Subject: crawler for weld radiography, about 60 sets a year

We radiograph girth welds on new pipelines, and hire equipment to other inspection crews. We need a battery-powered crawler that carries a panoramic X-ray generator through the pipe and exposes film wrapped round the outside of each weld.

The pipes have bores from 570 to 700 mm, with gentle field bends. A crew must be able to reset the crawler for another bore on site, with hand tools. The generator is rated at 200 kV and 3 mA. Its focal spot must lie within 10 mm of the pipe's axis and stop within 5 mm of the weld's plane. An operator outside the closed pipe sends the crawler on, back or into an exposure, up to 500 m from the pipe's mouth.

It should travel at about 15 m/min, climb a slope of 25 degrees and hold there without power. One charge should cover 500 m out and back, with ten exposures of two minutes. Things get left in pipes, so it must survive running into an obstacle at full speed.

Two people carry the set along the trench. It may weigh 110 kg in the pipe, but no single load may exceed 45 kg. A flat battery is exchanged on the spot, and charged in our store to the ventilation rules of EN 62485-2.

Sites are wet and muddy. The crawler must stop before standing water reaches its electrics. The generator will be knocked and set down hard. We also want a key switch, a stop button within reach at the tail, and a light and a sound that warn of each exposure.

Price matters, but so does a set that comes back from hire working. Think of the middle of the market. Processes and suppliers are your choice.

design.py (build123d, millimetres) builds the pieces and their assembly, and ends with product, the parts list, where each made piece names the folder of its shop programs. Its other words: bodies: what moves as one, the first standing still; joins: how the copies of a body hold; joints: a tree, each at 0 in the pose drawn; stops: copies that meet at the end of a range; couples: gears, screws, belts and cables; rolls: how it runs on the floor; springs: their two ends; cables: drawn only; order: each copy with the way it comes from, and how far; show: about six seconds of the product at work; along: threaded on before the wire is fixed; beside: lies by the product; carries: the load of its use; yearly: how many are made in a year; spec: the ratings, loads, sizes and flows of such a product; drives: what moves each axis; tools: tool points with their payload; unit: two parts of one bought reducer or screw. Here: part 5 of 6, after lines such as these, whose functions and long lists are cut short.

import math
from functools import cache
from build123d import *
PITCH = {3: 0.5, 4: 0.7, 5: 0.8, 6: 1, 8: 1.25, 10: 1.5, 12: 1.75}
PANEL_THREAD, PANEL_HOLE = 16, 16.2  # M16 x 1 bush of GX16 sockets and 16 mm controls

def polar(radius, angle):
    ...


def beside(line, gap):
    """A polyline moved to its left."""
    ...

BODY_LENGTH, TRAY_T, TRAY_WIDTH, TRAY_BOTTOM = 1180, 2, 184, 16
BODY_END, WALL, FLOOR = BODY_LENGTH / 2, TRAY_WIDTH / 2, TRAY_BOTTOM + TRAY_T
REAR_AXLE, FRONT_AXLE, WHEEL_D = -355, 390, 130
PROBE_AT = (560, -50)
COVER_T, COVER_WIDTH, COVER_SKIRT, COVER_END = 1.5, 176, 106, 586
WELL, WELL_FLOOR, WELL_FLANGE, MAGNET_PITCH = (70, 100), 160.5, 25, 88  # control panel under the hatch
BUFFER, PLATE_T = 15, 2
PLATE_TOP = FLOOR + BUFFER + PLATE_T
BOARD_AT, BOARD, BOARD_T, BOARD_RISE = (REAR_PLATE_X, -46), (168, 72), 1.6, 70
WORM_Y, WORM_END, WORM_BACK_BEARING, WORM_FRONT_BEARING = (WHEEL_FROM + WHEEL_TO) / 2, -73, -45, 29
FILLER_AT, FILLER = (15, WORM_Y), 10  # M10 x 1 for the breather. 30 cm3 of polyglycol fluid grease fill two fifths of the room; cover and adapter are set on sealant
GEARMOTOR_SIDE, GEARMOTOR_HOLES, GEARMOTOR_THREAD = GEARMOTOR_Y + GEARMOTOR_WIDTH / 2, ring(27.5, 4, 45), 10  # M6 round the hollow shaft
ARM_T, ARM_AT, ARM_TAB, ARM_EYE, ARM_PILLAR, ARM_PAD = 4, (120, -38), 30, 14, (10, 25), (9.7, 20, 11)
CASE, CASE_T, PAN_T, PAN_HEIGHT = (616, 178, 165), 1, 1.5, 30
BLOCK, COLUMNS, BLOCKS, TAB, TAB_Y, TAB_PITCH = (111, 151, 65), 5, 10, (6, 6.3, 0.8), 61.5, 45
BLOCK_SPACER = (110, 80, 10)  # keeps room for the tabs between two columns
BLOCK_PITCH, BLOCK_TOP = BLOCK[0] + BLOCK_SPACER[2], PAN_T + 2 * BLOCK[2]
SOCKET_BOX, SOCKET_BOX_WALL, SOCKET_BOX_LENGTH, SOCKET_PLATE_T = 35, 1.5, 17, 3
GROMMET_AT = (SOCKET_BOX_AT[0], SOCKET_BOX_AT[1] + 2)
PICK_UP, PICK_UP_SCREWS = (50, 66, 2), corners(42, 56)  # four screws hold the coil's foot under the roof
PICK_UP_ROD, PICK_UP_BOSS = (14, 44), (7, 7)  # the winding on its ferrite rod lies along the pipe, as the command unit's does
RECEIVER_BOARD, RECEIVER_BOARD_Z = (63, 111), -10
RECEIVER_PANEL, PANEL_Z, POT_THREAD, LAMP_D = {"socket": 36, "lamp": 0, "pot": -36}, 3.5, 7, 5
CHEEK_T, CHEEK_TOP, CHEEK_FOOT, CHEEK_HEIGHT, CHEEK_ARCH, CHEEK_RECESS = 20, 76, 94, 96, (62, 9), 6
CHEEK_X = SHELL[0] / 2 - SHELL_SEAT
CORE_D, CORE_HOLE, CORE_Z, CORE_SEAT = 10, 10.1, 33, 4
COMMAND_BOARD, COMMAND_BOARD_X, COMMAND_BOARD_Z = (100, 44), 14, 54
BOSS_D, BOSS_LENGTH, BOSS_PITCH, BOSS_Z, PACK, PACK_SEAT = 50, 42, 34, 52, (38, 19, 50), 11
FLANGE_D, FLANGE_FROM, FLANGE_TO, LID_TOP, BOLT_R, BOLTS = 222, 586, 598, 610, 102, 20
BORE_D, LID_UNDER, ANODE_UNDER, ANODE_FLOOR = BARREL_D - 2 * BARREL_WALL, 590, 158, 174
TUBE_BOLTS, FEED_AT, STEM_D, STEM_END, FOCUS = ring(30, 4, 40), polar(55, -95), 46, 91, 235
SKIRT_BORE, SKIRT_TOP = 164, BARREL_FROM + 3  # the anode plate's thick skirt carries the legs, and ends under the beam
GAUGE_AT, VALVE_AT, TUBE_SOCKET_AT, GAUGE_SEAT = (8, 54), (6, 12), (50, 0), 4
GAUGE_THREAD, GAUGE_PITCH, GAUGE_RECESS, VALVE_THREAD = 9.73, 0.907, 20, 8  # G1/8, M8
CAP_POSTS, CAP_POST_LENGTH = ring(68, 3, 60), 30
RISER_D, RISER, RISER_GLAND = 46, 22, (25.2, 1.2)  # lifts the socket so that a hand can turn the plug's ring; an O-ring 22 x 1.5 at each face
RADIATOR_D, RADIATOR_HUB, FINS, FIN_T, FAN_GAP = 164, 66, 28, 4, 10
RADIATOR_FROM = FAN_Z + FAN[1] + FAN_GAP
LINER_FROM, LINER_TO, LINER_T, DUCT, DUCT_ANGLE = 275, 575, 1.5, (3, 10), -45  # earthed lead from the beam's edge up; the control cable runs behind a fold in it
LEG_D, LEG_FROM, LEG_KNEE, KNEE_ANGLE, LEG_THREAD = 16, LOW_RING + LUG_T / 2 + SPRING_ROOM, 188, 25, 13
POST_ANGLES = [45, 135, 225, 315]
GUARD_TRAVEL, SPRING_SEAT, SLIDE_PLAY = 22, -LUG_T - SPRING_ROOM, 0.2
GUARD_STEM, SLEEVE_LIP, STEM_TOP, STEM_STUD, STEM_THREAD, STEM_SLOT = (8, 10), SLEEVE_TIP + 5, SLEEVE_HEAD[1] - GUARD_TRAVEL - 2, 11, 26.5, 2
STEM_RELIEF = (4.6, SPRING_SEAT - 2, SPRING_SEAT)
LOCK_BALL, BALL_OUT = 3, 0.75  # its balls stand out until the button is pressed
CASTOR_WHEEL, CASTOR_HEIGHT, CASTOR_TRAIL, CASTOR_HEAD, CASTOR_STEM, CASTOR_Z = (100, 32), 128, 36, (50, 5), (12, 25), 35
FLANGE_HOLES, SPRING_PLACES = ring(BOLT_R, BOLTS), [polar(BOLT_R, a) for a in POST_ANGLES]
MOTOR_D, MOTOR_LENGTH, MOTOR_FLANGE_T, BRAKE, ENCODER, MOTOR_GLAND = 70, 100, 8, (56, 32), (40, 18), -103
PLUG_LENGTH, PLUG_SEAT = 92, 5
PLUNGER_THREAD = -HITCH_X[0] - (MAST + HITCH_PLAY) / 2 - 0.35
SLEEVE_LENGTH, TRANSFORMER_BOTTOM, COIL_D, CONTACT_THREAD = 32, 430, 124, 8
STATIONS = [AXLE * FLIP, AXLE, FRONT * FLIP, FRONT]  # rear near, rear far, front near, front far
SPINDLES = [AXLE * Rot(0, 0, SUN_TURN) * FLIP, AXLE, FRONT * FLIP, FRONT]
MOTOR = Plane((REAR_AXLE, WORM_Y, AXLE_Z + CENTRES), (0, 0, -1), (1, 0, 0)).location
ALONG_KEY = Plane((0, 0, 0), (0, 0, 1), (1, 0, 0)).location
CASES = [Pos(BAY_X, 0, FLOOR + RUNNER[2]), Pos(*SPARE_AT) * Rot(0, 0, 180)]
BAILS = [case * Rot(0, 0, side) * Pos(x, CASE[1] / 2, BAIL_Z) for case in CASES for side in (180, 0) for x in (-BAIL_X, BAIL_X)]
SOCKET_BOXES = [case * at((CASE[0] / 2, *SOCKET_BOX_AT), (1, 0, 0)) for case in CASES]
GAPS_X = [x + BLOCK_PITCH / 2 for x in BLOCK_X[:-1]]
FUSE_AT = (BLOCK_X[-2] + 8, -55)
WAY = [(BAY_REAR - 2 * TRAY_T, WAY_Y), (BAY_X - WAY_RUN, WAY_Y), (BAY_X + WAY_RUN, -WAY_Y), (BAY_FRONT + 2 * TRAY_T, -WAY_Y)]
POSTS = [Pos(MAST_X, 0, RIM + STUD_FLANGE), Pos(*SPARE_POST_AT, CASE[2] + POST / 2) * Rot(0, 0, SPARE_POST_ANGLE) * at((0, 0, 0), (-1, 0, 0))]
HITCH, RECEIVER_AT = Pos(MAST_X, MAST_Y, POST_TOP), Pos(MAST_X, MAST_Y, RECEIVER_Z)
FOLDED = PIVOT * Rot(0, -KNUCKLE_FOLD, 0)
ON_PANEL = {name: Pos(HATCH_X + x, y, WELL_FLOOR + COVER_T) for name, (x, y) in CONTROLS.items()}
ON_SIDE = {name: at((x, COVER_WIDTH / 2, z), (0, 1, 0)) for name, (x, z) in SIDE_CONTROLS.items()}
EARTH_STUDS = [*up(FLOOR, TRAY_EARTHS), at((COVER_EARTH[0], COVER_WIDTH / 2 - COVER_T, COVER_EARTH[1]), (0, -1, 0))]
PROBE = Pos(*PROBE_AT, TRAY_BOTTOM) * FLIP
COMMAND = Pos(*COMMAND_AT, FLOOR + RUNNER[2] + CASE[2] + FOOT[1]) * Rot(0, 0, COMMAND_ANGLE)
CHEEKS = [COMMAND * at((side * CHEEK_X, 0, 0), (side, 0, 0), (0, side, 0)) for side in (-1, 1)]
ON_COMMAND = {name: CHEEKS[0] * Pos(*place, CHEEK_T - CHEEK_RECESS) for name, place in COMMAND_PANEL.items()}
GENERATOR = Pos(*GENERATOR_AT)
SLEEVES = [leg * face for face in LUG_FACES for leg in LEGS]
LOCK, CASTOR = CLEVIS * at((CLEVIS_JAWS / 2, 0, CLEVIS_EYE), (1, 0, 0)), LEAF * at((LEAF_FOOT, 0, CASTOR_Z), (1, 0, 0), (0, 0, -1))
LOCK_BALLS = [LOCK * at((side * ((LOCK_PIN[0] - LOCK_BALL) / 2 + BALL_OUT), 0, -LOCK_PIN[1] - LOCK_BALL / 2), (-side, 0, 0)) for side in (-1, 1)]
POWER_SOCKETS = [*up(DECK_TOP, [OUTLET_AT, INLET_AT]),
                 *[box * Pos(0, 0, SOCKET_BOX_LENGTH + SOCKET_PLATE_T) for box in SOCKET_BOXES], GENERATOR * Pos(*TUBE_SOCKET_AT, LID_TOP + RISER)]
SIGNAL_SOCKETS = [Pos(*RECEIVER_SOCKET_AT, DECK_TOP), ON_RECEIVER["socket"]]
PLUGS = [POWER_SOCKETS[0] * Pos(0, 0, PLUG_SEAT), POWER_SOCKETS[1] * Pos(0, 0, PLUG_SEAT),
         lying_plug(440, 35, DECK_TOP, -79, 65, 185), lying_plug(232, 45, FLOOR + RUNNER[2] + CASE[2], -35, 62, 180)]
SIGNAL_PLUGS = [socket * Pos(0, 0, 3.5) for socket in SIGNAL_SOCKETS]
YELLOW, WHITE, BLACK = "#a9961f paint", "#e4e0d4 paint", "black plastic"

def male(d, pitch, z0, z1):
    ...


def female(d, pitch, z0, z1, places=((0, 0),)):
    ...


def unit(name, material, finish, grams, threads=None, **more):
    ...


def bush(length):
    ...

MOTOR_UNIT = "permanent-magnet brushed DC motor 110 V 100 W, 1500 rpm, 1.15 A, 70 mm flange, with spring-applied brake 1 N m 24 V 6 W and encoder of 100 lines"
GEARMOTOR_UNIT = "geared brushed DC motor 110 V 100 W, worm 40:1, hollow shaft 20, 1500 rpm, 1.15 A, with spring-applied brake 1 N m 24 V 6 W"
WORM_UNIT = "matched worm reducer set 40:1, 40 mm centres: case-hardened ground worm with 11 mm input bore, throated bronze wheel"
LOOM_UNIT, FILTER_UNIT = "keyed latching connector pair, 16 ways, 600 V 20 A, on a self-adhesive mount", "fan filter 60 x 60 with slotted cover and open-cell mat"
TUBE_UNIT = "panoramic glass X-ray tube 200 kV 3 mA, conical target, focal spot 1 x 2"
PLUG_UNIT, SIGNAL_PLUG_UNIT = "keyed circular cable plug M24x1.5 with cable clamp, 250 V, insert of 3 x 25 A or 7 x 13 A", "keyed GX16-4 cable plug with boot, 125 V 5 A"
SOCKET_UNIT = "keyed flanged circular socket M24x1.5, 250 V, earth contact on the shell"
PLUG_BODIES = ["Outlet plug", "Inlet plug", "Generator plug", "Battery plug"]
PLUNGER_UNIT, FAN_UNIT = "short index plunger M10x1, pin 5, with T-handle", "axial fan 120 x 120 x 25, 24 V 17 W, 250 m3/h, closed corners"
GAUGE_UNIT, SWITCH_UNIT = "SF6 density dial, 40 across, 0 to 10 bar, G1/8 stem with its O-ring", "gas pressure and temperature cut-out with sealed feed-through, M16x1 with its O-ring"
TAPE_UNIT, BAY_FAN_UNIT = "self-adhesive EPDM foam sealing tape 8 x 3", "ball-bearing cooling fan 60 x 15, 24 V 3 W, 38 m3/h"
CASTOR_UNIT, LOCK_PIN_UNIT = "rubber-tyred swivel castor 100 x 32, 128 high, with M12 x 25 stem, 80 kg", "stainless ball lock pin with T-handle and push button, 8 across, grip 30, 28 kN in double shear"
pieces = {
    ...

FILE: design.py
    "Anode seal": {"bought": "ORING 70x3", "material": "rubber FKM"},
    "Riser seal": {"bought": "ORING 22x1.5"},
    "Bay fan screw": unit("self-tapping fan screw 5 x 12, pan head", "steel", "zinc steel", 2, male(5, -1.6, 0, -12)),
    "Earth stud": unit("earth weld stud M4 x 10 with a 9 mm contact flange, stainless A2", "stainless steel 304", "stainless steel", 1.3, male(4, 0.7, 1, 10)),
    "Earth tag": unit("crimp ring terminal M4", "copper", "tin", 0.25),
    "Edge strip": unit("edge protection strip for 2 mm sheet", "rubber", "black rubber", 1),
    "Cable clip": unit("self-adhesive flat cable clip, 30 wide", "PA6", "light grey plastic", 2),
    "Hole plug": unit("ribbed blanking plug for an 11 mm hole", "rubber", "black rubber", 0.4),
    "Spring washer": unit("small washer ISO 7092 M12, 13 x 20 x 2, stainless A2", "stainless steel", "stainless steel", 2.8),
    "Fan spacer": unit("aluminium round spacer M4 x 10, plain, outside 8", "aluminium", "aluminium", 1),
    "Yoke retainer": unit("push-on retaining washer for a captive M6 screw, 10 x 0.5", "stainless steel", "stainless steel", 0.2),
    **{name: unit("large or penny washer ISO7093 M6, 18 x 1.6, stainless A2", "stainless steel", "stainless steel", 2.8) for name in ("Yoke washer", "Pillar washer")},
    "Castor head": unit(CASTOR_UNIT, "steel", "zinc steel", 82, male(CASTOR_STEM[0], PITCH[12], 0, CASTOR_STEM[1])),
    "Castor fork": unit(CASTOR_UNIT, "steel", "zinc steel", 155),
    "Castor wheel": unit(CASTOR_UNIT, "rubber", "black rubber", 230),
    "Lock pin": unit(LOCK_PIN_UNIT, "stainless steel 304", "stainless steel", 75),
    "Lock pin ball": unit(LOCK_PIN_UNIT, "stainless steel 420", "stainless steel", 0.11),
    "Arm pillar": unit("round spacer M6 x 25, outside 10, tapped through", "stainless steel", "stainless steel", 11, female(6, 1, 0, ARM_PILLAR[1])),
    "Arm pad": unit("rubber buffer ring 20 x 11 for a 10 mm pin, 70 Shore A", "rubber NBR", "black rubber", 3.3),
    "Foot shim": unit("shim ring 6 x 12 x 1, steel, DIN 988", "steel", "bright steel", 0.67),
    "Case shim": unit("bearing shim ring 30 x 37 x 0.5, steel", "steel", "bright steel", 1.4),
    "Thrust shim": unit("shim ring 30 x 42 x 0.5, steel, DIN 988", "steel", "bright steel", 2.6),
    "Wave washer": unit("wave spring washer for bearing 6001, 27.6 x 23 x 0.3, 40 N", "spring steel", "bright steel", 0.43, flexible=True),
    "Foot": unit("push-in rubber bumper 10 x 3 for a 4 mm hole", "rubber", "black rubber", 0.3),
    "Breather": unit("gearbox breather plug M10x1 with splash baffle and sintered filter, hexagon 14", "brass", "brass", 15, male(FILLER, 1, -1, -8)),
    "Filler ring": unit("copper sealing ring DIN 7603 A 10 x 13.5 x 1", "copper", "copper", 0.5),
    "Gearmotor key": unit("parallel key DIN6885 A 6 x 6 x 32, steel C45", "steel C45", "bright steel", 8.7),
    "Front hub key": unit("square-ended parallel key DIN6885 B 6 x 6 x 10, steel C45", "steel C45", "bright steel", 2.8),
    "Hub washer": unit("large washer DIN 440 M8, 9 x 28 x 3", "stainless steel", "stainless steel", 13),
    "Hub key": unit("parallel key DIN6885 A 6 x 6 x 14, steel C45", "steel C45", "bright steel", 3.6),
    "Motor key": unit("parallel key DIN6885 A 4 x 4 x 10, steel C45", "steel C45", "bright steel", 1.1),
    "Worm circlip": unit("shaft circlip DIN 471 20 x 1.2, groove 19 x 1.3", "spring steel", "blackened steel", 1.3, flexible=True),
    "Housing circlip": unit("bore circlip DIN 472 47 x 1.75, groove 49.5 x 1.85", "spring steel", "blackened steel", 6.5, flexible=True),
    "Shaft seal": unit("rotary shaft seal 25 x 40 x 7, type AS, nbr", "rubber NBR", "black rubber", 12),
    "Axle seal": unit("rotary shaft seal 15 x 26 x 7, type A, nbr", "rubber NBR", "black rubber", 5.5),
    "Worm seal": unit("rotary shaft seal 20 x 35 x 7, type A, nbr", "rubber NBR", "black rubber", 9.5),
    "Buffer": unit("rubber buffer mount 15 x 15 M4, two tapped holes", "rubber", "black rubber", 7, female(4, 0.7, 0, 4) + female(4, 0.7, BUFFER, BUFFER - 4)),
    "Cover seal": unit(TAPE_UNIT, "foam", "white foam", 3),
    "Deck seal": unit(TAPE_UNIT + ", short length", "foam", "white foam", 3),
    "Board standoff": unit("hexagon standoff M4 x 70", "brass", "brass", 23, female(4, 0.7, 0, 10) + female(4, 0.7, BOARD_RISE, BOARD_RISE - 10)),
    "Cap standoff": unit("hexagon standoff M4 x 30, male and female", "brass", "nickel", 11, male(4, 0.7, 0, -8) + female(4, 0.7, CAP_POST_LENGTH, CAP_POST_LENGTH - 10)),
    "Panel nut": unit("thin panel nut M16x1, hexagon 19, 2.5 thick, brass", "brass", "nickel", 2.3, female(PANEL_THREAD, 1, 0, 2.5)),
    "Gain control nut": unit("thin panel nut M7x0.75, hexagon 10, 2 thick, brass", "brass", "nickel", 0.8, female(POT_THREAD, 0.75, 0, 2)),
    "Motor stator": unit(MOTOR_UNIT, "steel", "black paint", 1700),
    "Motor rotor": unit(MOTOR_UNIT, "steel", "bright steel", 750),
    "Worm": unit(WORM_UNIT, "case-hardening steel 16MnCr5", "bright steel", 200),
    "Worm wheel": unit(WORM_UNIT, "phosphor bronze", "bronze", 320),
    "Gearmotor case": unit(GEARMOTOR_UNIT, "aluminium", "dark grey paint", 3300,
                           [{"male": False, "d": 6, "pitch": 1, "from": [x, GEARMOTOR_SIDE, z], "to": [x, GEARMOTOR_SIDE - GEARMOTOR_THREAD, z]} for x, z in GEARMOTOR_HOLES]),
    "Gearmotor shaft": unit(GEARMOTOR_UNIT, "steel", "bright steel", 160),
    "Key switch": unit("key switch 16 mm, 2 positions, 2 poles, 125 V DC 2 A", "zinc alloy", "nickel", 25, bush(12)),
    "Voltage selector": unit("rotary selector switch 16 mm, 5 positions, 24 V", "plastic", BLACK, 18, bush(12)),
    "Control fuse": unit("panel fuse holder 16 mm with fuse 2 A, 250 V DC", "plastic", BLACK, 10, bush(12)),
    "Voltmeter": unit("digital panel voltmeter 16 mm, 5 to 150 V DC", "plastic", "dark red plastic", 12, bush(12)),
    "Stop button": unit("emergency stop button 16 mm, 30 mm head, twist release, 2 NC", "plastic", "red plastic", 20, bush(12)),
    "Sounder": unit("panel sounder 16 mm, 24 V, 95 dB", "plastic", BLACK, 12, bush(12)),
    "Warning lamp": unit("flashing LED signal lamp 16 mm, red, 24 V 0.5 W", "plastic", "red plastic", 10, bush(12)),
    "Exposure timer": unit("ten-turn potentiometer 10k with counting dial, 16 mm bush, for 0 to 300 s", "plastic", BLACK, 30, bush(12)),
    "Loom socket": unit(LOOM_UNIT, "PA6", "white plastic", 12),
    "Loom plug": unit(LOOM_UNIT, "PA6", "white plastic", 12),
    "Vent filter": unit("self-adhesive open-cell air filter mat 112 x 30 x 4", "foam", "dark grey foam", 0.5),
    "Bay filter cover": unit(FILTER_UNIT, "plastic", BLACK, 5),
    "Bay filter mat": unit(FILTER_UNIT, "foam", "dark grey foam", 0.5),
    "Water probe": unit("conductive water sensor M16x1, 24 V", "plastic", BLACK, 15, bush(10)),
    "Signal socket": unit("keyed GX16-4 panel socket, front flange, 125 V 5 A", "zinc alloy", "nickel", 12, bush(8) + male(PANEL_THREAD, 1, 2.5, 10.5)),
    "Signal plug ring": unit(SIGNAL_PLUG_UNIT, "zinc alloy", "nickel", 14, female(PANEL_THREAD, 1, 0, 7)),
    "Signal plug body": unit(SIGNAL_PLUG_UNIT, "plastic", BLACK, 9),
    "Deck outlet": unit(f"{SOCKET_UNIT}, 7 sunk contacts of 13 A", "zinc alloy", "nickel", 46, male(24, 1.5, 3, 17)),
    "Deck inlet": unit(f"{SOCKET_UNIT}, 3 pins of 25 A", "zinc alloy", "nickel", 46, male(24, 1.5, 3, 17)),
    "Battery socket": unit(f"{SOCKET_UNIT}, 3 sunk contacts of 25 A", "zinc alloy", "nickel", 46, male(24, 1.5, 3, 17)),
    "Generator socket": unit(f"{SOCKET_UNIT}, gas-tight, 7 pins of 13 A", "zinc alloy", "nickel", 46, male(24, 1.5, 3, 17)),
    "Power plug ring": unit(PLUG_UNIT, "zinc alloy", "nickel", 30, female(24, 1.5, 0, 12)),
    **{name: unit(PLUG_UNIT, "plastic", BLACK, 45) for name in PLUG_BODIES},
    "Rail": unit("top-hat rail EN 60715 35 x 7.5, 64 long", "steel", "zinc steel", 22),
    "PLC": unit("compact PLC 24 V DC 6 W, 12 inputs with encoder counter, 2 isolated analogue inputs of 0 to 10 V, 10 relay outputs, 2 isolated analogue outputs, with rail clip", "plastic", "light grey plastic", 220),
    "Converter": unit("DC-DC converter 40 to 160 V in, 24 V 60 W out", "aluminium", "aluminium", 290),
    "Contactor": unit("sealed DC contactor, 2 poles, 200 V 50 A, coil 24 V", "plastic", BLACK, 190),
    "Inverter": unit("X-ray inverter 120 V DC 1 kW with heat sink, thermal cut-out and 0 to 10 V set-point input", "aluminium", "aluminium", 1500),
    "Bay fan frame": unit(BAY_FAN_UNIT, "plastic", BLACK, 22),
    "Bay fan rotor": unit(BAY_FAN_UNIT, "plastic", "dark grey plastic", 18),
    "Battery block": unit("sealed lead-acid AGM battery 12 V 10 Ah, 151 x 65 x 111, tabs 6.3", "ABS", "dark grey plastic", 3300),
    "Grommet": unit("open cable grommet for a 16 mm hole in 1 mm sheet", "rubber", "black rubber", 1),
    "Pack fuse": unit("in-line fuse holder with fuse 20 A, 250 V DC", "plastic", BLACK, 15),
    "Knuckle bush": unit("wrapped bronze bush, lined with PTFE, bore 12, outside 14, 15 long", "bronze", "bronze", 5),
    "Eye bush": unit("wrapped bronze bush, lined with PTFE, bore 8, outside 10, 12 long", "bronze", "bronze", 2.8),
    "Plunger body": unit(PLUNGER_UNIT, "stainless steel", "stainless steel", 20, male(10, 1, 0, -PLUNGER_THREAD)),
    "Plunger pin": unit(PLUNGER_UNIT, "stainless steel", "stainless steel", 14),

    "Gain control": unit("potentiometer 16 mm, 100k linear, M7 bush", "steel", "zinc steel", 7, male(POT_THREAD, 0.75, 0, 6)),
    "Gain knob": unit("push-on control knob 14 mm for a 6 mm knurled shaft", "plastic", BLACK, 2),
    "Pick-up coil": unit("potted pick-up coil 100 mH on a ferrite rod 14 x 44, lying on a foot 50 x 66 with four M3 inserts", "copper", BLACK, 60, female(3, 0.5, 0, -PICK_UP_BOSS[1], PICK_UP_SCREWS)),
    "Command battery": unit("lithium-ion battery pack 7.2 V 2 Ah, 2 x 18500, with protection board and thermistor", "plastic", "blue plastic", 75),
    "Winding": unit("coil of enamelled copper wire 0.4 mm, 2400 turns, 22 ohm", "copper", "copper", 190),
    "Command meter": unit("battery meter 16 mm, 0 to 10 V", "plastic", "#b79a5a plastic", 10, bush(12)),
    "Command switch": unit("selector switch 16 mm, 2 poles, 4 positions: off and three commands, 24 V 2 A", "zinc alloy", "nickel", 25, bush(12)),
    "Charge socket": unit("keyed GX16-2 panel socket, front flange, 125 V 7 A", "zinc alloy", "nickel", 12, bush(8)),
    "Tube anode": unit(TUBE_UNIT, "copper", "copper", 2350, female(8, 1.25, STEM_END, STEM_END + 16) + female(5, 0.8, ANODE_FLOOR, ANODE_FLOOR + 11, TUBE_BOLTS)),
    "Tube envelope": unit(TUBE_UNIT, "glass", "clear", 500),
    "Lead sleeve": unit("lead shielding sleeve 84 x 76 x 32", "lead", "dark grey paint", 360),
    "Lead liner": unit("lead shielding sheet 1.5 thick, 300 wide, dressed into a 174 bore", "lead", "dark grey paint", 2790),
    "Support trim": unit("EPDM sponge edge trim for 6 mm plate", "rubber EPDM", "black rubber", 12),
    "Cathode contact": unit("spring-loaded coaxial high-voltage contact, 2 poles, 10 A, M6 stud, 24 long free and 20 fitted", "brass", "nickel", 30, male(6, 1, TRANSFORMER_BOTTOM, TRANSFORMER_BOTTOM + CONTACT_THREAD)),
    "Transformer": unit("high-voltage transformer 200 kV 1 kW with filament winding, gas insulated", "steel", "#8a5a2b plastic", 8000, female(6, 1, TRANSFORMER_BOTTOM, TRANSFORMER_BOTTOM + CONTACT_THREAD + 2)),
    "Gauge": unit(GAUGE_UNIT, "brass", "black paint", 70, male(GAUGE_THREAD, GAUGE_PITCH, 0, -8)),
    "Gauge dial": unit(GAUGE_UNIT, "aluminium", "white paint", 2),
    "Fill valve": unit("gas fill valve M8 with its O-ring and cap", "brass", "nickel", 18, male(VALVE_THREAD, 1.25, 0, -10)),
    "Pressure switch": unit(SWITCH_UNIT, "aluminium", YELLOW, 60, bush(16)),
    "Pressure switch cap": unit(SWITCH_UNIT, "plastic", "white plastic", 10),
    "Fan frame": unit(FAN_UNIT, "plastic", BLACK, 95),
    "Fan rotor": unit(FAN_UNIT, "plastic", "dark grey plastic", 65),
}
pieces["Guard stem"]["threads"] = male(6, 1, STEM_RELIEF[1], SPRING_SEAT - STEM_STUD) + female(6, 1, STEM_TOP, STEM_TOP - STEM_THREAD)
pieces["Leg"]["threads"], pieces["End plate"]["threads"] = female(6, 1, 0, LEG_THREAD), female(6, 1, LID_TOP, FLANGE_TO, SPRING_PLACES)


# ================================================================ cables
def run(d, finish, *points, on=Location(), body="frame"):
    """A cable along straight runs, rounded at each corner to three diameters or more."""
    points = [(on * Pos(*p)).position for p in points]
    ways = [(b - a).normalized() for a, b in zip(points, points[1:])]
    through = [(points[0], ways[0])]
    for corner, a, b in zip(points[1:], ways, ways[1:]):
        back = 3.2 * d * math.tan(math.radians(a.get_angle(b)) / 2)
        through += [(corner - a * back, a), (corner + b * back, b)]
    through.append((points[-1], ways[-1]))
    return {"d": d, "finish": finish, "through": [[body, [round(v, 2) for v in p], [round(v, 3) for v in way]] for p, way in through]}


def loop(d, finish, start, end, *points, reach=PLUG_LENGTH, end_body="frame"):
    """A free loop from the tail of one plug to the tail of another."""
    tails = [(plug * Pos(0, 0, reach)).position for plug in (start, end)]
    path = [tails[0], *map(Vector, points), tails[1]]
    ways = [tails[0] - start.position, *[(c - b).normalized() + (b - a).normalized() for a, b, c in zip(path, path[1:], path[2:])], end.position - tails[1]]
    bodies = ["frame"] * (len(path) - 1) + [end_body]
    return {"d": d, "finish": finish, "through": [[body, [round(v, 2) for v in p], [round(v, 3) for v in way.normalized()]] for body, p, way in zip(bodies, path, ways)]}


def pack_wiring(case, body):
    """The links of the string, and its two leads, which lie in long bights over the blocks so that the hood lifts off."""
    foot, lower, upper, head = (PAN_T + layer * BLOCK[2] + (BLOCK[2] + side * TAB_PITCH) / 2 for layer in (0, 1) for side in (-1, 1))
    over, inner, last = BLOCK_TOP + 7, BLOCK_SPACER[1] / 2 + 7, GAPS_X[-1]
    socket, (y, z) = CASE[0] / 2 + SOCKET_BOX_LENGTH + SOCKET_PLATE_T - 12, GROMMET_AT
    links = [[(x, side * TAB_Y, lower), (x, side * TAB_Y, upper)] for x, side in [*[(x, 1) for x in GAPS_X], (last, -1)]]
    links += [[(a, TAB_Y, head), (a, TAB_Y, over), (b + 1, inner, over), (b + 1, inner, foot), (b + 1, TAB_Y, foot)] for a, b in zip(GAPS_X, GAPS_X[1:])]
    links += [[(last - 2.5, TAB_Y, head), (last - 2.5, inner, head - 6), (last - 2.5, -inner, head - 6), (last, -inner, foot), (last, -TAB_Y, foot)],
              [(last, -TAB_Y, head), (last, -TAB_Y, over), (FUSE_AT[0] + 18, FUSE_AT[1], over)],
              [(FUSE_AT[0] - 18, FUSE_AT[1], over), (-60, -52, over), (-60, -76, over), (288, -76, over), (288, y - 2, z), (socket, y - 2, z)]]
    minus = [(GAPS_X[0] + 1, TAB_Y, foot), (GAPS_X[0] + 1, inner, foot), (GAPS_X[0] + 1, inner, z + 4), (-270, inner, z + 4), (-270, 76, z + 4), (270, 76, z + 4), (294, y + 2, z), (socket, y + 2, z)]
    return [run(3, RED, *link, on=case, body=body) for link in links] + [run(3, DARK, *minus, on=case, body=body)]


def under_battery(d, finish, lane, rear, front):
    """A cable that drops into its lane of the way under the battery, and rises from it in the front bay."""
    way = beside(WAY, lane)
    return run(d, finish, *rear, (rear[-1][0], way[0][1], LANE), *[(*p, LANE) for p in way[1:3]], (front[0][0], way[3][1], LANE), *front)


RED, DARK, GREY, BLUE, EARTH = "red plastic", "black rubber", "#9a978c rubber", "blue plastic", "green plastic"
LANE, STUD_Z, CONTROL_Z, BOARD_TOP = FLOOR + 3.5, PLATE_TOP + 53, WELL_FLOOR + COVER_T - 26, PLATE_TOP + BOARD_RISE + BOARD_T
COMMAND_TOP, RECEIVER_TOP, DUCT_AT = COMMAND_BOARD_Z + BOARD_T, RECEIVER_BOARD_Z + BOARD_T, polar((BORE_D - DUCT[0]) / 2, DUCT_ANGLE)
# Rails. 120 V, 20 A fused: ten blocks in series, by the black lead, the deck's loom and the battery feed to the main contactor.
#   From it, 120 V 5 A peak to the drive board (relays reverse, a half bridge sets the speed and holds both motors together to 2.3 A, but for half a second at a start) and on to the two motors in parallel, 1.15 A rated each;
#   and 120 V 9 A by the inverter feed to the exposure contactor, the inverter, the deck's loom, the grey lead and the transformer.
# 120 V, 2 A fused, by the cover's loom: control fuse, key switch with voltmeter, stop button, converter.
#   The stop button drops the 24 V rail, and with it both contactors and both brakes.
# 24 V, 2.5 A: converter to PLC. PLC inputs: encoder, receiver, water probe, voltage selector, inverter fault; analogue: exposure timer, and pack voltage from the drive board's divider, 16 : 1.
#   Under 121 V at rest, or 108 V under load, the PLC refuses exposures, sounds, and runs the crawler back to the pipe's mouth; three tenths of the charge are left for that.
#   PLC relays: main contactor, forward, reverse, both brakes, sounder, warning lamp, exposure contactor, bay fan, generator fan.
#   PLC analogue outputs: speed to the drive board, tube voltage to the inverter. What the front bay needs comes by the control cable to the inverter's terminals.
#   The generator's gas and heat cut-out lies in the exposure contactor's coil circuit. The PLC tells the three commands apart by the receiver's pulse rate.
#   Both coils lie along the pipe, so the field is strongest under the command unit's middle and alike at both ends. The PLC runs through it, finds its two outermost edges
#   again at 15 mm/s, where one pulse of 12 Hz is 1.3 mm, creeps to their middle by the encoder, and lets the brakes fall: it parks within about 2 mm.
#   It also stops when the encoder shows a stall, or when a joint's length has passed without a command.
# Grey lead, 7 cores: the transformer's two, tube current, 24 V, 0 V, cut-out, earth. Black lead, 3 cores: plus, minus, earth.
# The battery floats. Earth wires bond both plates, the rear cover and the deck's sockets to the tray, and the leads bond battery case and generator.
# 7.2 V, 0.4 A, in the command unit: pack, board with its fuse, switch, meter, coil and charging socket.
# For carrying, the black lead is off the battery's socket and the grey lead off the generator's; in service both are screwed on.
cables = [
    loop(10, GREY, PLUGS[0], PLUGS[2], (458, 5, 307), (408, 2, 336), (360, -2, 336), (309, -6, 310), (264, -8, 268), (242, -2, 228), (248, 24, 202), (264, 56, 198), (281, 82, 216),
         (293, 88, 252), (309, 86, 295), (342, 78, 320), (380, 60, 310), (420, 18, 298), (445, -12, 277), end_body="generator plug"),  # generator lead
    loop(12, DARK, PLUGS[1], PLUGS[3], (451, 51, 308), (428, 41, 326), (385, 15, 350), (327, -12, 362), (297, -12, 346), (273, 16, 292),
         end_body="battery plug"),  # battery lead; plugged in, it loops round the inlet plug on 3.5 diameters or more
    loop(6, DARK, *SIGNAL_PLUGS, (474, -57, 235), (452, -57, 257), (360, -57, 253), (274, -55, 287), (224, -38, 374), (250, -20, 456), (340, 0, 549), (440, 24, 600), reach=44, end_body="mast"),  # receiver lead
    under_battery(3.6, RED, 9.5, [(-435, -37, STUD_Z), (-400, -43.5, STUD_Z)], [(368, 62.5, STUD_Z), (417, 43, STUD_Z)]),  # inverter feed, 2.5 mm2
    under_battery(3.6, DARK, 5.7, [(-453, -40, STUD_Z), (-446, -46, STUD_Z), (-400, -47.3, STUD_Z)], [(372, 56, STUD_Z), (417, 25, STUD_Z)]),
    under_battery(3.6, RED, 1.9, [(-435, -55, STUD_Z), (-400, -51.1, STUD_Z)], [(367, 28, 68), (343, 28, 68)]),  # battery feed, 2.5 mm2
    under_battery(3.6, DARK, -1.9, [(-454, -58, STUD_Z), (-444, -63, STUD_Z), (-400, -54.9, STUD_Z)], [(362, 22, 64), (343, 22, 64)]),
    under_battery(5.8, DARK, -6.8, [(-430, -39, BOARD_TOP), (-430, -39, 128), (-392, -59.8, 128)], [(353, 46, 130), (376, -41, 130), (400, -41, 130)]),  # front motor, 2 x 0.75 mm2
    under_battery(6.2, GREY, -13, [(-473, -70, 70), (-403, -68, 70)], [(354, 39, 104), (462, 34, 104)]),  # control cable, 16 x 0.14 mm2
    *[run(3.6, colour, (441, y, STUD_Z), (462, y, STUD_Z)) for colour, y in ((RED, 43), (DARK, 25))],  # exposure contactor to inverter
    run(3, BLUE, (448, 34, 60), (462, 34, 60)),  # exposure contactor's coil
    run(7, GREY, (343, 2, 68), (367, 2, 68), (367, 10, 114), (462, 14, 114)),  # loom socket to inverter: generator and receiver, 11 cores
    run(3, BLUE, (440, -34, 130), (452, -34, 133), (452, 7, 122), (462, 7, 122)),  # front brake
    run(10, DARK, (336, 13, 94), (336, 13, 141), (345, -75, 141), (562, -75, 141), (562, -8, 141), (488, 7, 145)),  # the deck's loom, with slack to lay the deck aside
    *[run(3.6, colour, (478 + x, 11, 141), (478 + x, 11, 129), (486 + x, 51, 129), (486 + x, 51, 141)) for colour, x in ((RED, -4), (DARK, 0), (EARTH, 4))],  # on to the deck inlet
    run(4, BLUE, (478, -3, 143), (478, -51, 141)),  # on to the receiver socket
    *[run(1.5, colour, (485, 80, z), (455, 80, z), (455, 42, z), (462, 42, z)) for colour, z in ((RED, 78), (DARK, 75))],  # bay fan
    run(3, BLUE, (*PROBE_AT, TRAY_BOTTOM + 18), (*PROBE_AT, 48), (PROBE_AT[0], -4, 48), (451, -4, 48), (451, 10, 70), (462, 10, 70)),  # water probe
    run(4, RED, (-436, -35, STUD_Z + 3), (-407, -33, STUD_Z + 5), (-407, -44, 140), (-430, -60, 140), (-430, -60, BOARD_TOP)),  # contactor to drive board, 2 cores
    run(5, DARK, (-430, -29, BOARD_TOP), (-430, -29, 172), (REAR_AXLE + MOTOR_GLAND, WORM_Y, 172), (REAR_AXLE + MOTOR_GLAND, WORM_Y, 148)),  # rear motor
    run(4, BLUE, (-572, WORM_Y, 85), (-572, WORM_Y, 70), (-555, -14, 70)),  # rear brake and encoder
    run(4, BLUE, (-562, -46, BOARD_TOP), (-562, -46, 140), (-578, -3, 140), (-578, -3, 56), (-560, -14, 56)),  # PLC to drive board, 6 cores
    run(8, DARK, (-308, -63, 118), (-308, -63, 160), (-560, -63, 160), (-560, -8, 160), (-450, -8, 160), (-390, 2, 144)),  # the cover's loom, with slack to lay the cover aside
    run(4, RED, (-315, -51, 95), (-420, -51, 95), (-436, -53, STUD_Z + 3)),  # loom socket to the contactor's battery side, 2 cores
    run(4, GREY, (-315, -44.5, 97), (-408, -44.5, 99), (-408, -20, 66), (-408, 0, 48), (-442, 10, 48)),  # loom socket to converter, 2 cores
    run(5, BLUE, (-315, -66, 97), (-455, -69, 97), (-487, -68, 83)),  # loom socket to PLC, 10 cores
    run(3, RED, (-380, 0, CONTROL_Z), (-380, 0, 122), (-352, -24, 122), (-352, -24, CONTROL_Z)),  # fuse to key switch
    run(3, GREY, (-345, -25, CONTROL_Z), (-345, -25, 125), (-349, 0, 125), (-349, 0, CONTROL_Z)),  # key switch to voltmeter, 2 cores
    run(4, GREY, (-540, 54, 139), (-540, 14, 148), (-410, 14, 148), (-388, 7, 146)),  # stop button, 4 cores
    *[run(3, BLUE, a, b) for a, b in (((-383, -5, 142), (-381, -21, 142)), ((-379, 8, 142), (-370, 24, 142)), ((-366, 37, 146), (-370, 58, 146)), ((-363, 66, 146), (-342, 66, 146)))],  # on to timer, selector, sounder and lamp
    run(3, BLUE, (-520, 2, 50), (-520, -14, 50)),  # 24 V to PLC
    run(3, BLUE, (-473, -16, 60), (-447, -16, 60), (-447, -27, 60)),  # main contactor's coil
    run(3, EARTH, (-394, 85, 136), (-394, 78, 122), (-560, 78, 116), (-560, 78, 60), (-400, 78, 60), (-400, 77, FLOOR + 1.5)),  # rear cover to tray, with slack
    run(3, EARTH, (-403, 75, FLOOR + 1.5), (-405, 75, 44), (-424, 78, 44), (-430, 77, PLATE_TOP + 1.5)),  # tray to rear plate
    run(3, EARTH, (369, 14, FLOOR + 1.5), (374, 20, 43), (388, 29, 43), (394, 32, PLATE_TOP + 1.5)),  # tray to front plate
    run(3, EARTH, (362, 12, FLOOR + 1.5), (338, 12, 34), (336, 12, 60)),  # tray to the deck's loom
    *pack_wiring(CASES[0], "frame"), *pack_wiring(CASES[1], "spare battery"),
    *[run(d, BLUE, (x, y, PANEL_Z), (x + 11, y, PANEL_Z), (x + 11, y, RECEIVER_TOP), on=RECEIVER_AT, body="mast") for d, x, y in zip((3, 2, 2), (-18, -27, -23), RECEIVER_PANEL.values())],
    run(2, RED, (12, -PICK_UP_ROD[0] / 2, 12.5), (12, -40, 12.5), (12, -40, RECEIVER_TOP), on=RECEIVER_AT, body="mast"),  # pick-up coil
    *[run(2, colour, (CHEEK_X + CHEEK_T - PACK_SEAT, y, BOSS_Z), (70, y, BOSS_Z), (70, y, 72), (48, y, 72), (48, y, COMMAND_TOP), on=COMMAND) for colour, y in ((RED, -1.5), (DARK, 1.5))],  # pack
    run(2, RED, (-62, 0, 73), (-22, 0, 73), (-22, 0, COMMAND_TOP), on=COMMAND),  # meter
    run(2, RED, (-58, 11, 50), (-48, 11, 50), (-48, 15, 68), (-20, 15, 68), (-20, 15, COMMAND_TOP), on=COMMAND),  # switch, flat, 5 cores: one pole for the supply, one for the timing resistor
    run(2, RED, (-70, -14, 50), (-48, -14, 50), (-48, -15, 68), (-20, -15, 68), (-20, -15, COMMAND_TOP), on=COMMAND),  # charging socket
    *[run(2, colour, (x, -15, CORE_Z), (x, -26, CORE_Z), (x, -26, 68), (x, -12, 68), (x, -12, COMMAND_TOP), on=COMMAND) for colour, x in ((RED, 36), (DARK, 33))],  # coil
    run(5, RED, (*TUBE_SOCKET_AT, LID_TOP + RISER - 12), (*TUBE_SOCKET_AT, TRANSFORMER_BOTTOM + 128), on=GENERATOR, body="generator"),  # socket to transformer, whose contact feeds the cathode; the anode is earthed
    run(2, BLUE, (52, -5, LID_TOP + RISER - 12), (52, -5, 582), (*DUCT_AT, 582), (*DUCT_AT, SKIRT_TOP + 14), (*polar(SKIRT_BORE / 2 - 4, DUCT_ANGLE), SKIRT_TOP + 2), (*polar(SKIRT_BORE / 2 - 4, DUCT_ANGLE), 190), (*FEED_AT, 190), (*FEED_AT, ANODE_FLOOR),
        on=GENERATOR, body="generator"),  # flat, screened: 24 V, cut-out and 0 V; it is drawn up through the riser as the head goes in
    *[run(1.5, colour, (x, -50, ANODE_UNDER - 24), (x, -50, RADIATOR_FROM + 11), (x, -59, RADIATOR_FROM - 3), (x, -59, RADIATOR_FROM - FAN_GAP), on=GENERATOR, body="generator") for colour, x in ((RED, 1), (DARK, -1))],  # fan
]


# ================================================================ how it goes together
def copies(name, first, last=None):
    return [f"{name}-{k}" for k in range(first, (last or first) + 1)]


def put(names, way=None, travel=20, **more):
    names = [names] if isinstance(names, str) else names
    return {"put": names, **({"from": [round(v, 5) for v in way], "travel": travel} if way else {}), **more}


def group(name, *steps_):
    return {"group": name, "steps": list(steps_)}


def axis_of(place, sign=1):
    return tuple((place * Pos(0, 0, sign)).position - place.position)


UP, DOWN, AHEAD, BACK, FAR, NEAR = (0, 0, 1), (0, 0, -1), (1, 0, 0), (-1, 0, 0), (0, 1, 0), (0, -1, 0)


def control(name, place, nut):
    return [put(name, axis_of(place), 40), put(f"Panel nut-{nut}", axis_of(place, -1), 34 if nut < 11 else 16)]


def socket(k):
    way = axis_of(POWER_SOCKETS[k - 1])
    return [put(["Deck outlet-1", "Deck inlet-1", *copies("Battery socket", 1, 2)][k - 1], way), put(copies("Socket screw", 4 * k - 3, 4 * k), way)]


def earth(k):
    way = axis_of(EARTH_STUDS[k - 1])
    return [put(f"{name}-{k}", way) for name in ("Earth stud", "Earth tag", "Earth nut")]


def station(k):
    out, rear = axis_of(STATIONS[k - 1]), k < 3
    inward = tuple(-v for v in out)
    return [group(f"housing {k}", put(f"Bearing housing-{k}"), put(f"Shaft seal-{k}", inward, 35), put([f"Wheel bearing inner-{k}", f"Wheel bearing outer-{k}"], inward, 25), put(f"Housing circlip-{k}", inward, 10)),
            put(f"@housing {k}", out, 60), put(copies("Housing screw", 4 * k - 3, 4 * k), out), put(f"Seal sleeve-{k}", out, 40),
            put(f"Hub key-{k}" if rear else f"Front hub key-{k - 2}", axis_of(SPINDLES[k - 1] * ALONG_KEY), 8), put(f"Hub-{k}", out, 30),
            put(f"Hub washer-{k}" if rear else f"Axle cup-{k - 2}", out), put(f"Axle screw-{k}", out, 35),
            group(f"wheel {k}", put(f"Rim-{k}"), put(f"Tyre-{k}", out, 45)), put(f"@wheel {k}", out, 50),  # the tyre is moulded in place
            put(copies("Wheel screw", 3 * k - 2, 3 * k) + copies("Small wheel screw", 3 * k - 2, 3 * k), out, 25)]


def battery(k):
    hood, last = [put(f"Battery hood-{k}")], 4 * k
    for bail in range(last - 3, last + 1):
        side = axis_of(BAILS[bail - 1] * Rot(-90, 0, 0))
        hood += [put(f"Bail plate-{bail}", DOWN, 170), put(f"Bail-{bail}", side), put([f"Right clip-{bail}", f"Left clip-{bail}"], side)]
    front = axis_of(SOCKET_BOXES[k - 1])
    back = tuple(-v for v in front)
    return group(f"battery {k}", put(f"Battery pan-{k}"), put(copies("Pan nut", last - 3, last - 2), back), put(copies("Pan nut", last - 1, last), front),
                 *[put(block, UP, 140) for block in copies("Battery block", BLOCKS * (k - 1) + 1, BLOCKS * k)], put(copies("Block spacer", last - 3, last), UP, 140),
                 put(copies("End pad", last - 3, last - 2) + copies("Side pad", last - 3, last - 2), UP, 140), put(f"Pack fuse-{k}", UP),
                 group(f"hood {k}", *hood, put(f"Socket box-{k}", front), put(f"Socket plate-{k}", front), put(f"Grommet-{k}", back), *socket(k + 2),
                       put(copies("Top pad", 2 * k - 1, 2 * k), DOWN, 170), put(copies("End pad", last - 1, last) + copies("Side pad", last - 1, last), DOWN, 170)),
                 put(f"@hood {k}", UP, 180),
                 put(copies("Pan screw", last - 3, last - 2), front), put(copies("Pan screw", last - 1, last), back))


def guard(k):
    last = 4 * k
    return group(f"guard {k}", put(f"Guard ring-{k}"), put(copies("Guard lug", last - 3, last), UP),
                 put(copies("Grip shell", 2 * last - 7, 2 * last - 4), UP), put(copies("Grip shell", 2 * last - 3, 2 * last), DOWN))


def sprung(k):
    """The ring is held down on its springs while the stems are screwed in through their sleeves."""
    out, four = axis_of(SLEEVES[4 * k - 1]), (4 * k - 3, 4 * k)
    return [put(copies("Guard spring", *four), out), put(copies("Spring washer", *four), out), guard(k), put(f"@guard {k}", out, 50), put(copies("Guard sleeve", *four), out, 60), put(copies("Guard stem", *four), out, 95)]


def sprung_body(k):
    return placed(guard(k)) + copies("Spring washer", 4 * k - 3, 4 * k) + copies("Guard sleeve", 4 * k - 3, 4 * k)


def bracket(k, *more):
    four = 4 * k - 3, 4 * k
    return group(f"bracket {k}", put(f"Yoke-{k}"), put(copies("Yoke foot", *four), DOWN), put(copies("Yoke washer", *four), UP), put(copies("Yoke screw", *four), UP, 60),
                 put(copies("Yoke retainer", *four), DOWN, 35), *more)


def post(k):
    return group(f"post {k}", put(f"Post-{k}"), put(f"Post stud-{k}", axis_of(POSTS[k - 1], -1)), put(f"Post head-{k}", axis_of(POSTS[k - 1])))


def placed(step):
    """All the copies that a group of steps puts."""
    return [name for name in step.get("put", []) if name[0] != "@"] + [name for inner in step.get("steps", []) for name in placed(inner)]


RIGHT, LEFT = axis_of(CHEEKS[1]), axis_of(CHEEKS[0])
gear_unit = group(
    "gear unit", put("Gearbox-1"), put("Axle seal-2", NEAR, 110), put("Case shim-2", NEAR, 100), put("Wave washer-1", BACK, 100), put(["Nose bearing inner-1", "Nose bearing outer-1"], BACK, 100),
    group("differential", put("Differential case-1"), put("Sun-1", FAR, 45), *[put(planet, FAR, 55) for planet in copies("Planet", 1, 4)], put("Sun-2", FAR, 30),
          put("Differential lid-1", FAR), put("Worm wheel-1", FAR, 35), put(copies("Differential dowel", 1, 2), FAR, 40), put(copies("Differential screw", 1, 4), FAR, 40),
          put(["Case bearing inner-1", "Case bearing outer-1"], NEAR), put(["Case bearing inner-2", "Case bearing outer-2"], FAR)),
    put("@differential", NEAR, 100), group("gear cover", put("Gearbox cover-1"), put("Axle seal-1", FAR), put("Case shim-1", FAR)), put("@gear cover", NEAR), put(copies("Gearbox cover screw", 1, 4), NEAR),
    put("Worm-1", BACK, 90), put(["Thrust bearing inner-1", "Thrust bearing outer-1"], BACK, 40), put("Worm circlip-1", BACK, 25),
    put("Thrust shim-1", BACK, 35), group("adapter", put("Motor adapter-1"), put("Worm seal-1", AHEAD)), put("@adapter", BACK, 35), put(copies("Adapter screw", 1, 4), BACK, 30),
    group("motor", put(["Motor stator-1", "Motor rotor-1"]), put("Motor key-1", axis_of(MOTOR * ALONG_KEY), 6)), put("@motor", BACK, 35), put(copies("Motor screw", 1, 4), BACK),
    put("Filler ring-1", UP), put("Breather-1", UP))
gearmotor = group(
    "gearmotor", put(["Gearmotor case-1", "Gearmotor shaft-1"]),
    group("arm", put("Arm pillar-1"), *[put(name, UP, 30) for name in ("Arm pad-1", "Torque arm-1", "Arm pad-2", "Pillar washer-1", "Pillar screw-1")]), put("@arm", FAR, 80), put(copies("Arm screw", 1, 4), FAR))
rear_electrics = group(
    "rear electrics", put("Rear plate-1"), put(copies("Plate nut", 1, 7), DOWN), put(["Rail-1", "Converter-1", "Contactor-1", "Earth tag-4"], UP),
    put(copies("Plate screw", 1, 5) + copies("Unit screw", 1, 2), UP), put("PLC-1", NEAR, 70),
    put(copies("Board standoff", 1, 4), UP), put(copies("Standoff screw", 1, 4), DOWN))
front_electrics = group("front electrics", put("Front plate-1"), put(copies("Plate nut", 8, 14), DOWN), put(["Contactor-2", "Inverter-1", "Earth tag-5"], UP),
                        put(["Plate screw-6", *copies("Unit screw", 3, 8)], UP))
rear_cover = group(
    "rear cover", put("Rear cover-1"), *earth(3), group("well", put("Control panel-1"), put(copies("Well side", 1, 2), UP, 35)), put("@well", DOWN, 100),
    put("Cover end-1", BACK), put("Cover end-2", AHEAD), put(["Ear-1", "Ear-3"], NEAR), put(["Ear-2", "Ear-4", "Rain hood-1"], FAR),
    put("Name plate-1", UP), put(copies("Rivet", 1, 4), UP), put(copies("Hatch magnet", 1, 2), UP),
    *[step for k, (name, place) in enumerate(zip(("Key switch", "Voltage selector", "Control fuse", "Voltmeter", "Exposure timer", "Stop button", "Sounder", "Warning lamp"), [*ON_PANEL.values(), *ON_SIDE.values()]), 1)
      for step in control(f"{name}-1", place, k)], put("Vent filter-1", NEAR), put("Cover seal-1", in_place="wound"))  # the tape is stuck on round the skirt
deck = group("deck", put("Deck-1"), put(["Ear-5", "Ear-7", "Rain hood-3"], NEAR), put(["Ear-6", "Ear-8", "Rain hood-2"], FAR), put(copies("Deck nut", 1, 8), DOWN),
             *socket(1), *socket(2), *control("Signal socket-1", SIGNAL_SOCKETS[0], 9), put(copies("Vent filter", 2, 3), DOWN, 45),
             put("Deck seal-1", in_place="wound"))  # the tape is stuck on round the skirt
receiver = group(
    "receiver", put("Receiver case-1"), put("Signal lamp-1", path=[[14, 0, 0], [0, -70, 0]]), put("Gain control-1", path=[[18, 0, 0], [0, -40, 0]]), put("Gain control nut-1", BACK), put("Gain knob-1", BACK),
    put("Signal socket-2", BACK), put("Panel nut-11", path=[[18, 0, 0], [0, 40, 0]]),
    put("Pick-up coil-1", path=[[0, 0, -1], [0, -100, 0]]), put(copies("Pick-up screw", 1, 4), UP), put("Receiver board-1", NEAR, 120),
    put("Receiver cap-1", NEAR), put(copies("Receiver screw", 1, 4), NEAR), put("Receiver cap-2", FAR), put(copies("Receiver screw", 5, 8), FAR))
mast = group(
    "mast", put("Mast-1"), put("Cradle-1", UP), receiver, put("@receiver", UP), put(copies("Cradle screw", 1, 2), DOWN),
    group("hitch", put("Hitch-1"), group("knuckle", put("Knuckle-1"), put("Knuckle bush-1", NEAR), put("Eye bush-1", axis_of(FOLDED))), put("@knuckle", UP, 40), put("Knuckle pin-1", NEAR, 35), put("Pin screw-1", DOWN)),
    put("@hitch", DOWN, 110), put(["Plunger body-1", "Plunger pin-1"], BACK))
command_unit = group(
    "command unit", put("Command shell-1"), put(copies("Handle post", 1, 2), UP), group("handle", put("Handle-1"), put("Handle grip-1", LEFT, 130)), put("@handle", UP),  # the grip is moulded in place
    put(copies("Handle screw", 1, 2), DOWN, 140), put(copies("Hole plug", 1, 2), DOWN),
    group("battery end", put("Battery cheek-1"), put("Command battery-1", RIGHT), put("Battery cap-1", RIGHT, 50), put(copies("Battery cap screw", 1, 2), LEFT, 30),
          put(copies("Tie bar", 1, 4), LEFT), put(copies("Tie screw", 5, 8), RIGHT, 30)), put("@battery end", RIGHT, 160),
    group("coil", put("Bobbin-1"), put("Winding-1", in_place="wound"), put("Coil core-1", LEFT, 150), put("Command board-1", UP), put(copies("Command board screw", 1, 4), UP)), put("@coil", LEFT, 170),
    group("panel end", put("Panel cheek-1"), *[step for k, (name, place) in enumerate(zip(("Command meter-1", "Command switch-1", "Charge socket-1"), ON_COMMAND.values()), 12) for step in control(name, place, k)]),
    put("@panel end", LEFT, 40), put(copies("Tie screw", 1, 4), LEFT, 30), put(copies("Foot", 1, 4), DOWN))
generator = group(
    "generator", put("Barrel-1"), put("Barrel flange-1", UP), put("Anode plate-1", DOWN),
    *[put(f"Knee-{k}", (*polar(1, a), 0)) for k, a in enumerate(POST_ANGLES, 1)], put(copies("Leg", 1, 4), DOWN), put("Lead liner-1", UP, 330),
    group("tube", put(["Tube anode-1", "Tube envelope-1"]), put("Anode seal-1", DOWN, 90), put(copies("Lead sleeve", 1, 2), UP, 230), put("Tube support-1", UP, 70),
          put("Support trim-1", in_place="wound")),
    put("@tube", UP, 520), put(copies("Tube screw", 1, 4), DOWN, 30), put(["Pressure switch-1", "Pressure switch cap-1"], DOWN),
    group("head", put("End plate-1"), put("End plate seal-1", DOWN), put("Transformer-1", DOWN), put(copies("Transformer screw", 1, 4), DOWN), put("Cathode contact-1", DOWN),
          put(["Gauge-1", "Gauge dial-1"], UP), put("Fill valve-1", UP), put(copies("Cap standoff", 1, 3), UP)),
    put("@head", UP, 200), put(copies("Flange screw", 1, BOLTS), UP, 35),
    put("Riser seal-1", UP), put("Socket riser-1", UP), put("Riser seal-2", UP), put("Generator socket-1", UP), put(copies("Riser screw", 1, 4), UP, 35),
    put("Cap band-1", UP, 40), put("Top cap-1", UP, 30), put(copies("Top cap screw", 1, 3), UP),
    put("Radiator-1", DOWN, 60), put("Radiator screw-1", DOWN, 60), put(copies("Fan spacer", 1, 4), DOWN), put(["Fan frame-1", "Fan rotor-1"], DOWN), put("Shroud-1", DOWN, 110), put("Fan guard-1", DOWN), put(copies("Fan screw", 1, 4), DOWN, 55),
    *sprung(1), *sprung(2))
rear_bracket = group(  # with its button pressed, the pin's balls sink in and it passes the clevis
    "pinned bracket", put(["Lock pin-1", *copies("Lock pin ball", 1, 2)]), bracket(1, put("Clevis-1", UP), put(copies("Clevis screw", 1, 2), UP, 30)),
    put("@bracket 1", axis_of(LOCK, -1), 45, aside={f"Lock pin ball-{k}": axis_of(place, BALL_OUT) for k, place in enumerate(LOCK_BALLS, 1)}))
nose_leaf = group("nose leaf", put("Nose leaf-1"), put(["Castor head-1", "Castor fork-1", "Castor wheel-1"], axis_of(CASTOR, -1), 35), put("Castor nut-1", axis_of(CASTOR), 30))
nose_bracket = bracket(2, put("Leaf block-1", UP), nose_leaf, put("@nose leaf", UP, 80), put("Leaf block-2", UP), put(copies("Leaf washer", 1, 2), UP), put(copies("Leaf screw", 1, 2), UP, 50))
order = [
    put("Tray-1"), put("End wall-1", BACK), put("End wall-2", AHEAD), put(copies("Bulkhead", 1, 2), UP, 110), put("Nose plate-1", BACK), put("Nose plate-2", AHEAD),
    put(copies("Nose doubler", 1, 2), DOWN), put(copies("Nose gusset", 1, 2), DOWN, 100), put("Post socket-1", UP), put(copies("Nut ring", 1, 4), UP, 100), put(copies("Rim nut", 1, 8), DOWN), *earth(1), *earth(2),
    put(copies("Runner", 1, 2) + copies("Cable clip", 1, 3), UP, 110), put(copies("Edge strip", 1, 2), in_place="threaded"), *control("Water probe-1", PROBE, 10),
    *[put([f"Loom socket-{k}", f"Loom plug-{k}"], UP, 60) for k in (1, 2)],
    put(copies("Buffer", 1, 8), UP, 110), put(copies("Buffer washer", 1, 8), DOWN), put(copies("Buffer screw", 1, 8), DOWN),
    rear_electrics, put("@rear electrics", UP, 100), front_electrics, put("@front electrics", UP, 100), put(copies("Buffer washer", 9, 16), UP, 100), put(copies("Buffer screw", 9, 16), UP, 100),
    put(["Bay fan frame-1", "Bay fan rotor-1"], UP, 80), put(["Bay filter cover-1", "Bay filter mat-1"], path=[[0, 4, 0], [0, 0, -20], [0, 30, 0]]), put(copies("Bay fan screw", 1, 4), FAR),
    put("Drive board-1", UP), put(copies("Standoff screw", 5, 8), UP), put(copies("Foot shim", 1, 4), UP, 110), gear_unit, put("@gear unit", UP, 110), put(copies("Gearbox screw", 1, 4), DOWN),
    gearmotor, put("@gearmotor", UP, 110), put("Pillar washer-2", DOWN), put("Pillar screw-2", DOWN),  # the screws in the floor are tightened last, when both gearboxes hang on their shafts
    put("Half shaft-1", NEAR, 100), put("Half shaft-2", FAR, 100), group("front axle", put("Front axle-1"), put("Gearmotor key-1", AHEAD)), put("@front axle", FAR, 230),
    *[step for k in range(1, 5) for step in station(k)],
    rear_cover, put("@rear cover", UP, 90), put("Hatch-1", UP), deck, put("@deck", UP, 40), put(copies("Ear screw", 1, 8), UP), battery(1), put("@battery 1", UP, 180),
    post(1), put("@post 1", UP, 115), put("Post nut-1", DOWN), mast, put("@mast", UP, 80), put(copies("Mast screw", 1, 2), NEAR),
    *[put([f"Signal plug ring-{k}", f"Signal plug body-{k}"], axis_of(plug)) for k, plug in enumerate(SIGNAL_PLUGS, 1)],
    *[put([f"Power plug ring-{k}", f"{name}-1"], UP) for k, name in enumerate(PLUG_BODIES, 1)],
    command_unit, put("@command unit", UP), battery(2), put("@battery 2", UP), post(2), put("@post 2", UP), generator, put("@generator", UP),
    rear_bracket, put("@pinned bracket", UP), nose_bracket, put("@bracket 2", UP),
]


def joined(kind, *pairs):
    return [[a, b, kind] for firsts, seconds in pairs for a, b in (zip(firsts, seconds) if isinstance(seconds, list) else [(first, seconds) for first in firsts])]


joins = [
    # TIG seams, as are the corners of deck, battery hood and rain hoods; the control panel and the bail plates are spot welded, the earth studs stud welded
    *joined("weld", (copies("End wall", 1, 2) + copies("Bulkhead", 1, 2), "Tray-1"), (copies("Nose plate", 1, 2), copies("End wall", 1, 2)),
            (copies("Nose doubler", 1, 2), copies("End wall", 1, 2)), (copies("Nose doubler", 1, 2), copies("Nose plate", 1, 2)),
            (copies("Nose plate", 1, 2) + copies("Nut ring", 1, 4), "Tray-1"), (copies("Nose gusset", 1, 2), "End wall-2"), (copies("Nose gusset", 1, 2), "Nose doubler-2"), (["Post socket-1"], "Nose plate-2"),
            (copies("Cover end", 1, 2) + ["Control panel-1"] + copies("Ear", 1, 4), "Rear cover-1"), (copies("Ear", 5, 8), "Deck-1"), (["Rain hood-1"], "Rear cover-1"), (copies("Rain hood", 2, 3), "Deck-1"),
            *[(copies(name, 4 * k - 3, 4 * k), f"Battery hood-{k}") for name in ("Right clip", "Left clip", "Bail plate") for k in (1, 2)],
            (copies("Socket box", 1, 2), copies("Battery hood", 1, 2)), (copies("Socket plate", 1, 2), copies("Socket box", 1, 2)),
            (copies("Earth stud", 1, 2), "Tray-1"), (["Earth stud-3"], "Rear cover-1"), (copies("Well side", 1, 2), "Control panel-1"), (copies("Post head", 1, 2), copies("Post", 1, 2)),
            (copies("Post stud", 1, 2), copies("Post", 1, 2)), (["Cradle-1"], "Mast-1"), (["Barrel flange-1", "Anode plate-1"], "Barrel-1"), (copies("Knee", 1, 4), "Anode plate-1"), (copies("Leg", 1, 4), copies("Knee", 1, 4)),
            (copies("Guard lug", 1, 4), "Guard ring-1"), (copies("Guard lug", 5, 8), "Guard ring-2")),

    *joined("glue", (copies("Runner", 1, 2) + copies("Cable clip", 1, 3), "Tray-1"), (copies("Edge strip", 1, 2), copies("Bulkhead", 1, 2)),
            (["Cover seal-1", "Deck seal-1"], ["Rear cover-1", "Deck-1"]), (copies("Hatch magnet", 1, 2), "Control panel-1"),
            (copies("Loom socket", 1, 2), copies("Bulkhead", 1, 2)), (["Vent filter-1"], "Rear cover-1"), (copies("Vent filter", 2, 3), "Deck-1"),
            *[(copies("End pad", k, k + 1) + copies("Side pad", k, k + 1), wall) for k, wall in zip((1, 3, 5, 7), ("Battery pan-1", "Battery hood-1", "Battery pan-2", "Battery hood-2"))],
            (copies("Top pad", 1, 2), "Battery hood-1"), (copies("Top pad", 3, 4), "Battery hood-2"), (copies("Pack fuse", 1, 2), ["Battery block-9", "Battery block-19"]),
            (copies("Block spacer", 1, 8), copies("Battery block", 1, 4) + copies("Battery block", 11, 14)),
            (["Signal lamp-1"], "Receiver case-1"), (["Bobbin-1"], "Coil core-1"), (["Lead liner-1"], "Barrel-1"), (["Support trim-1"], "Tube support-1"),
            (copies("Lead sleeve", 1, 2) + ["Tube support-1"], "Tube envelope-1"), (["Lead sleeve-1"], "Tube anode-1"),
            (copies("Grip shell", 1, 8), "Guard ring-1"), (copies("Grip shell", 9, 16), "Guard ring-2")),
    *joined("press", (copies("Wheel bearing outer", 1, 4), copies("Bearing housing", 1, 4)), (copies("Shaft seal", 1, 4), copies("Bearing housing", 1, 4)),
            (copies("Case bearing inner", 1, 2), ["Differential case-1", "Differential lid-1"]), (copies("Differential dowel", 1, 2), "Differential case-1"),
            (["Thrust bearing inner-1"], "Worm-1"), (["Axle seal-1", "Axle seal-2", "Worm seal-1"], ["Gearbox cover-1", "Gearbox-1", "Motor adapter-1"]),
            (copies("Pan nut", 1, 4), "Battery pan-1"), (copies("Pan nut", 5, 8), "Battery pan-2"),
            (["Motor key-1"], "Motor rotor-1"), (["Knuckle bush-1", "Eye bush-1"], "Knuckle-1"), (["Gain knob-1"], "Gain control-1"), (copies("Hole plug", 1, 2), "Command shell-1"),
            (copies("Foot", 1, 2), "Panel cheek-1"), (copies("Foot", 3, 4), "Battery cheek-1"),
            (copies("Yoke retainer", 1, 8), copies("Yoke screw", 1, 8)), (copies("Yoke foot", 1, 4), "Yoke-1"), (copies("Yoke foot", 5, 8), "Yoke-2"),
            (copies("Rim nut", 1, 8), "Tray-1"), (copies("Deck nut", 1, 8), "Deck-1"), (copies("Plate nut", 1, 7), "Rear plate-1"), (copies("Plate nut", 8, 14), "Front plate-1")),
    *joined("overmould", (copies("Tyre", 1, 4), copies("Rim", 1, 4)), (["Handle grip-1"], "Handle-1")),
    *joined("rests", (["Battery pan-1"] * 2, copies("Runner", 1, 2)), (copies("Foot", 1, 4), "Battery hood-1"), (["Post-2"], "Battery hood-2")),
    ["PLC-1", "Rail-1", "clamp"], ["Winding-1", "Bobbin-1", "linked"],
]


def spindle(k):
    """What turns with one wheel."""
    return [f"{name}-{k}" for name in ("Wheel bearing inner", "Seal sleeve", "Hub", "Axle screw", "Rim", "Tyre")] + copies("Wheel screw", 3 * k - 2, 3 * k) + copies("Small wheel screw", 3 * k - 2, 3 * k)


def hinge(name, on, place, axis, **more):
    return {"name": name, "type": "hinge", "on": on, "moves": name, "at": list(place.position), "axis": list(axis), **more}


def slide(name, on, place, axis, travel, **more):
    return {"name": name, "type": "slide", "on": on, "moves": name, "at": list(place), "axis": list(axis), "range": list(travel), **more}
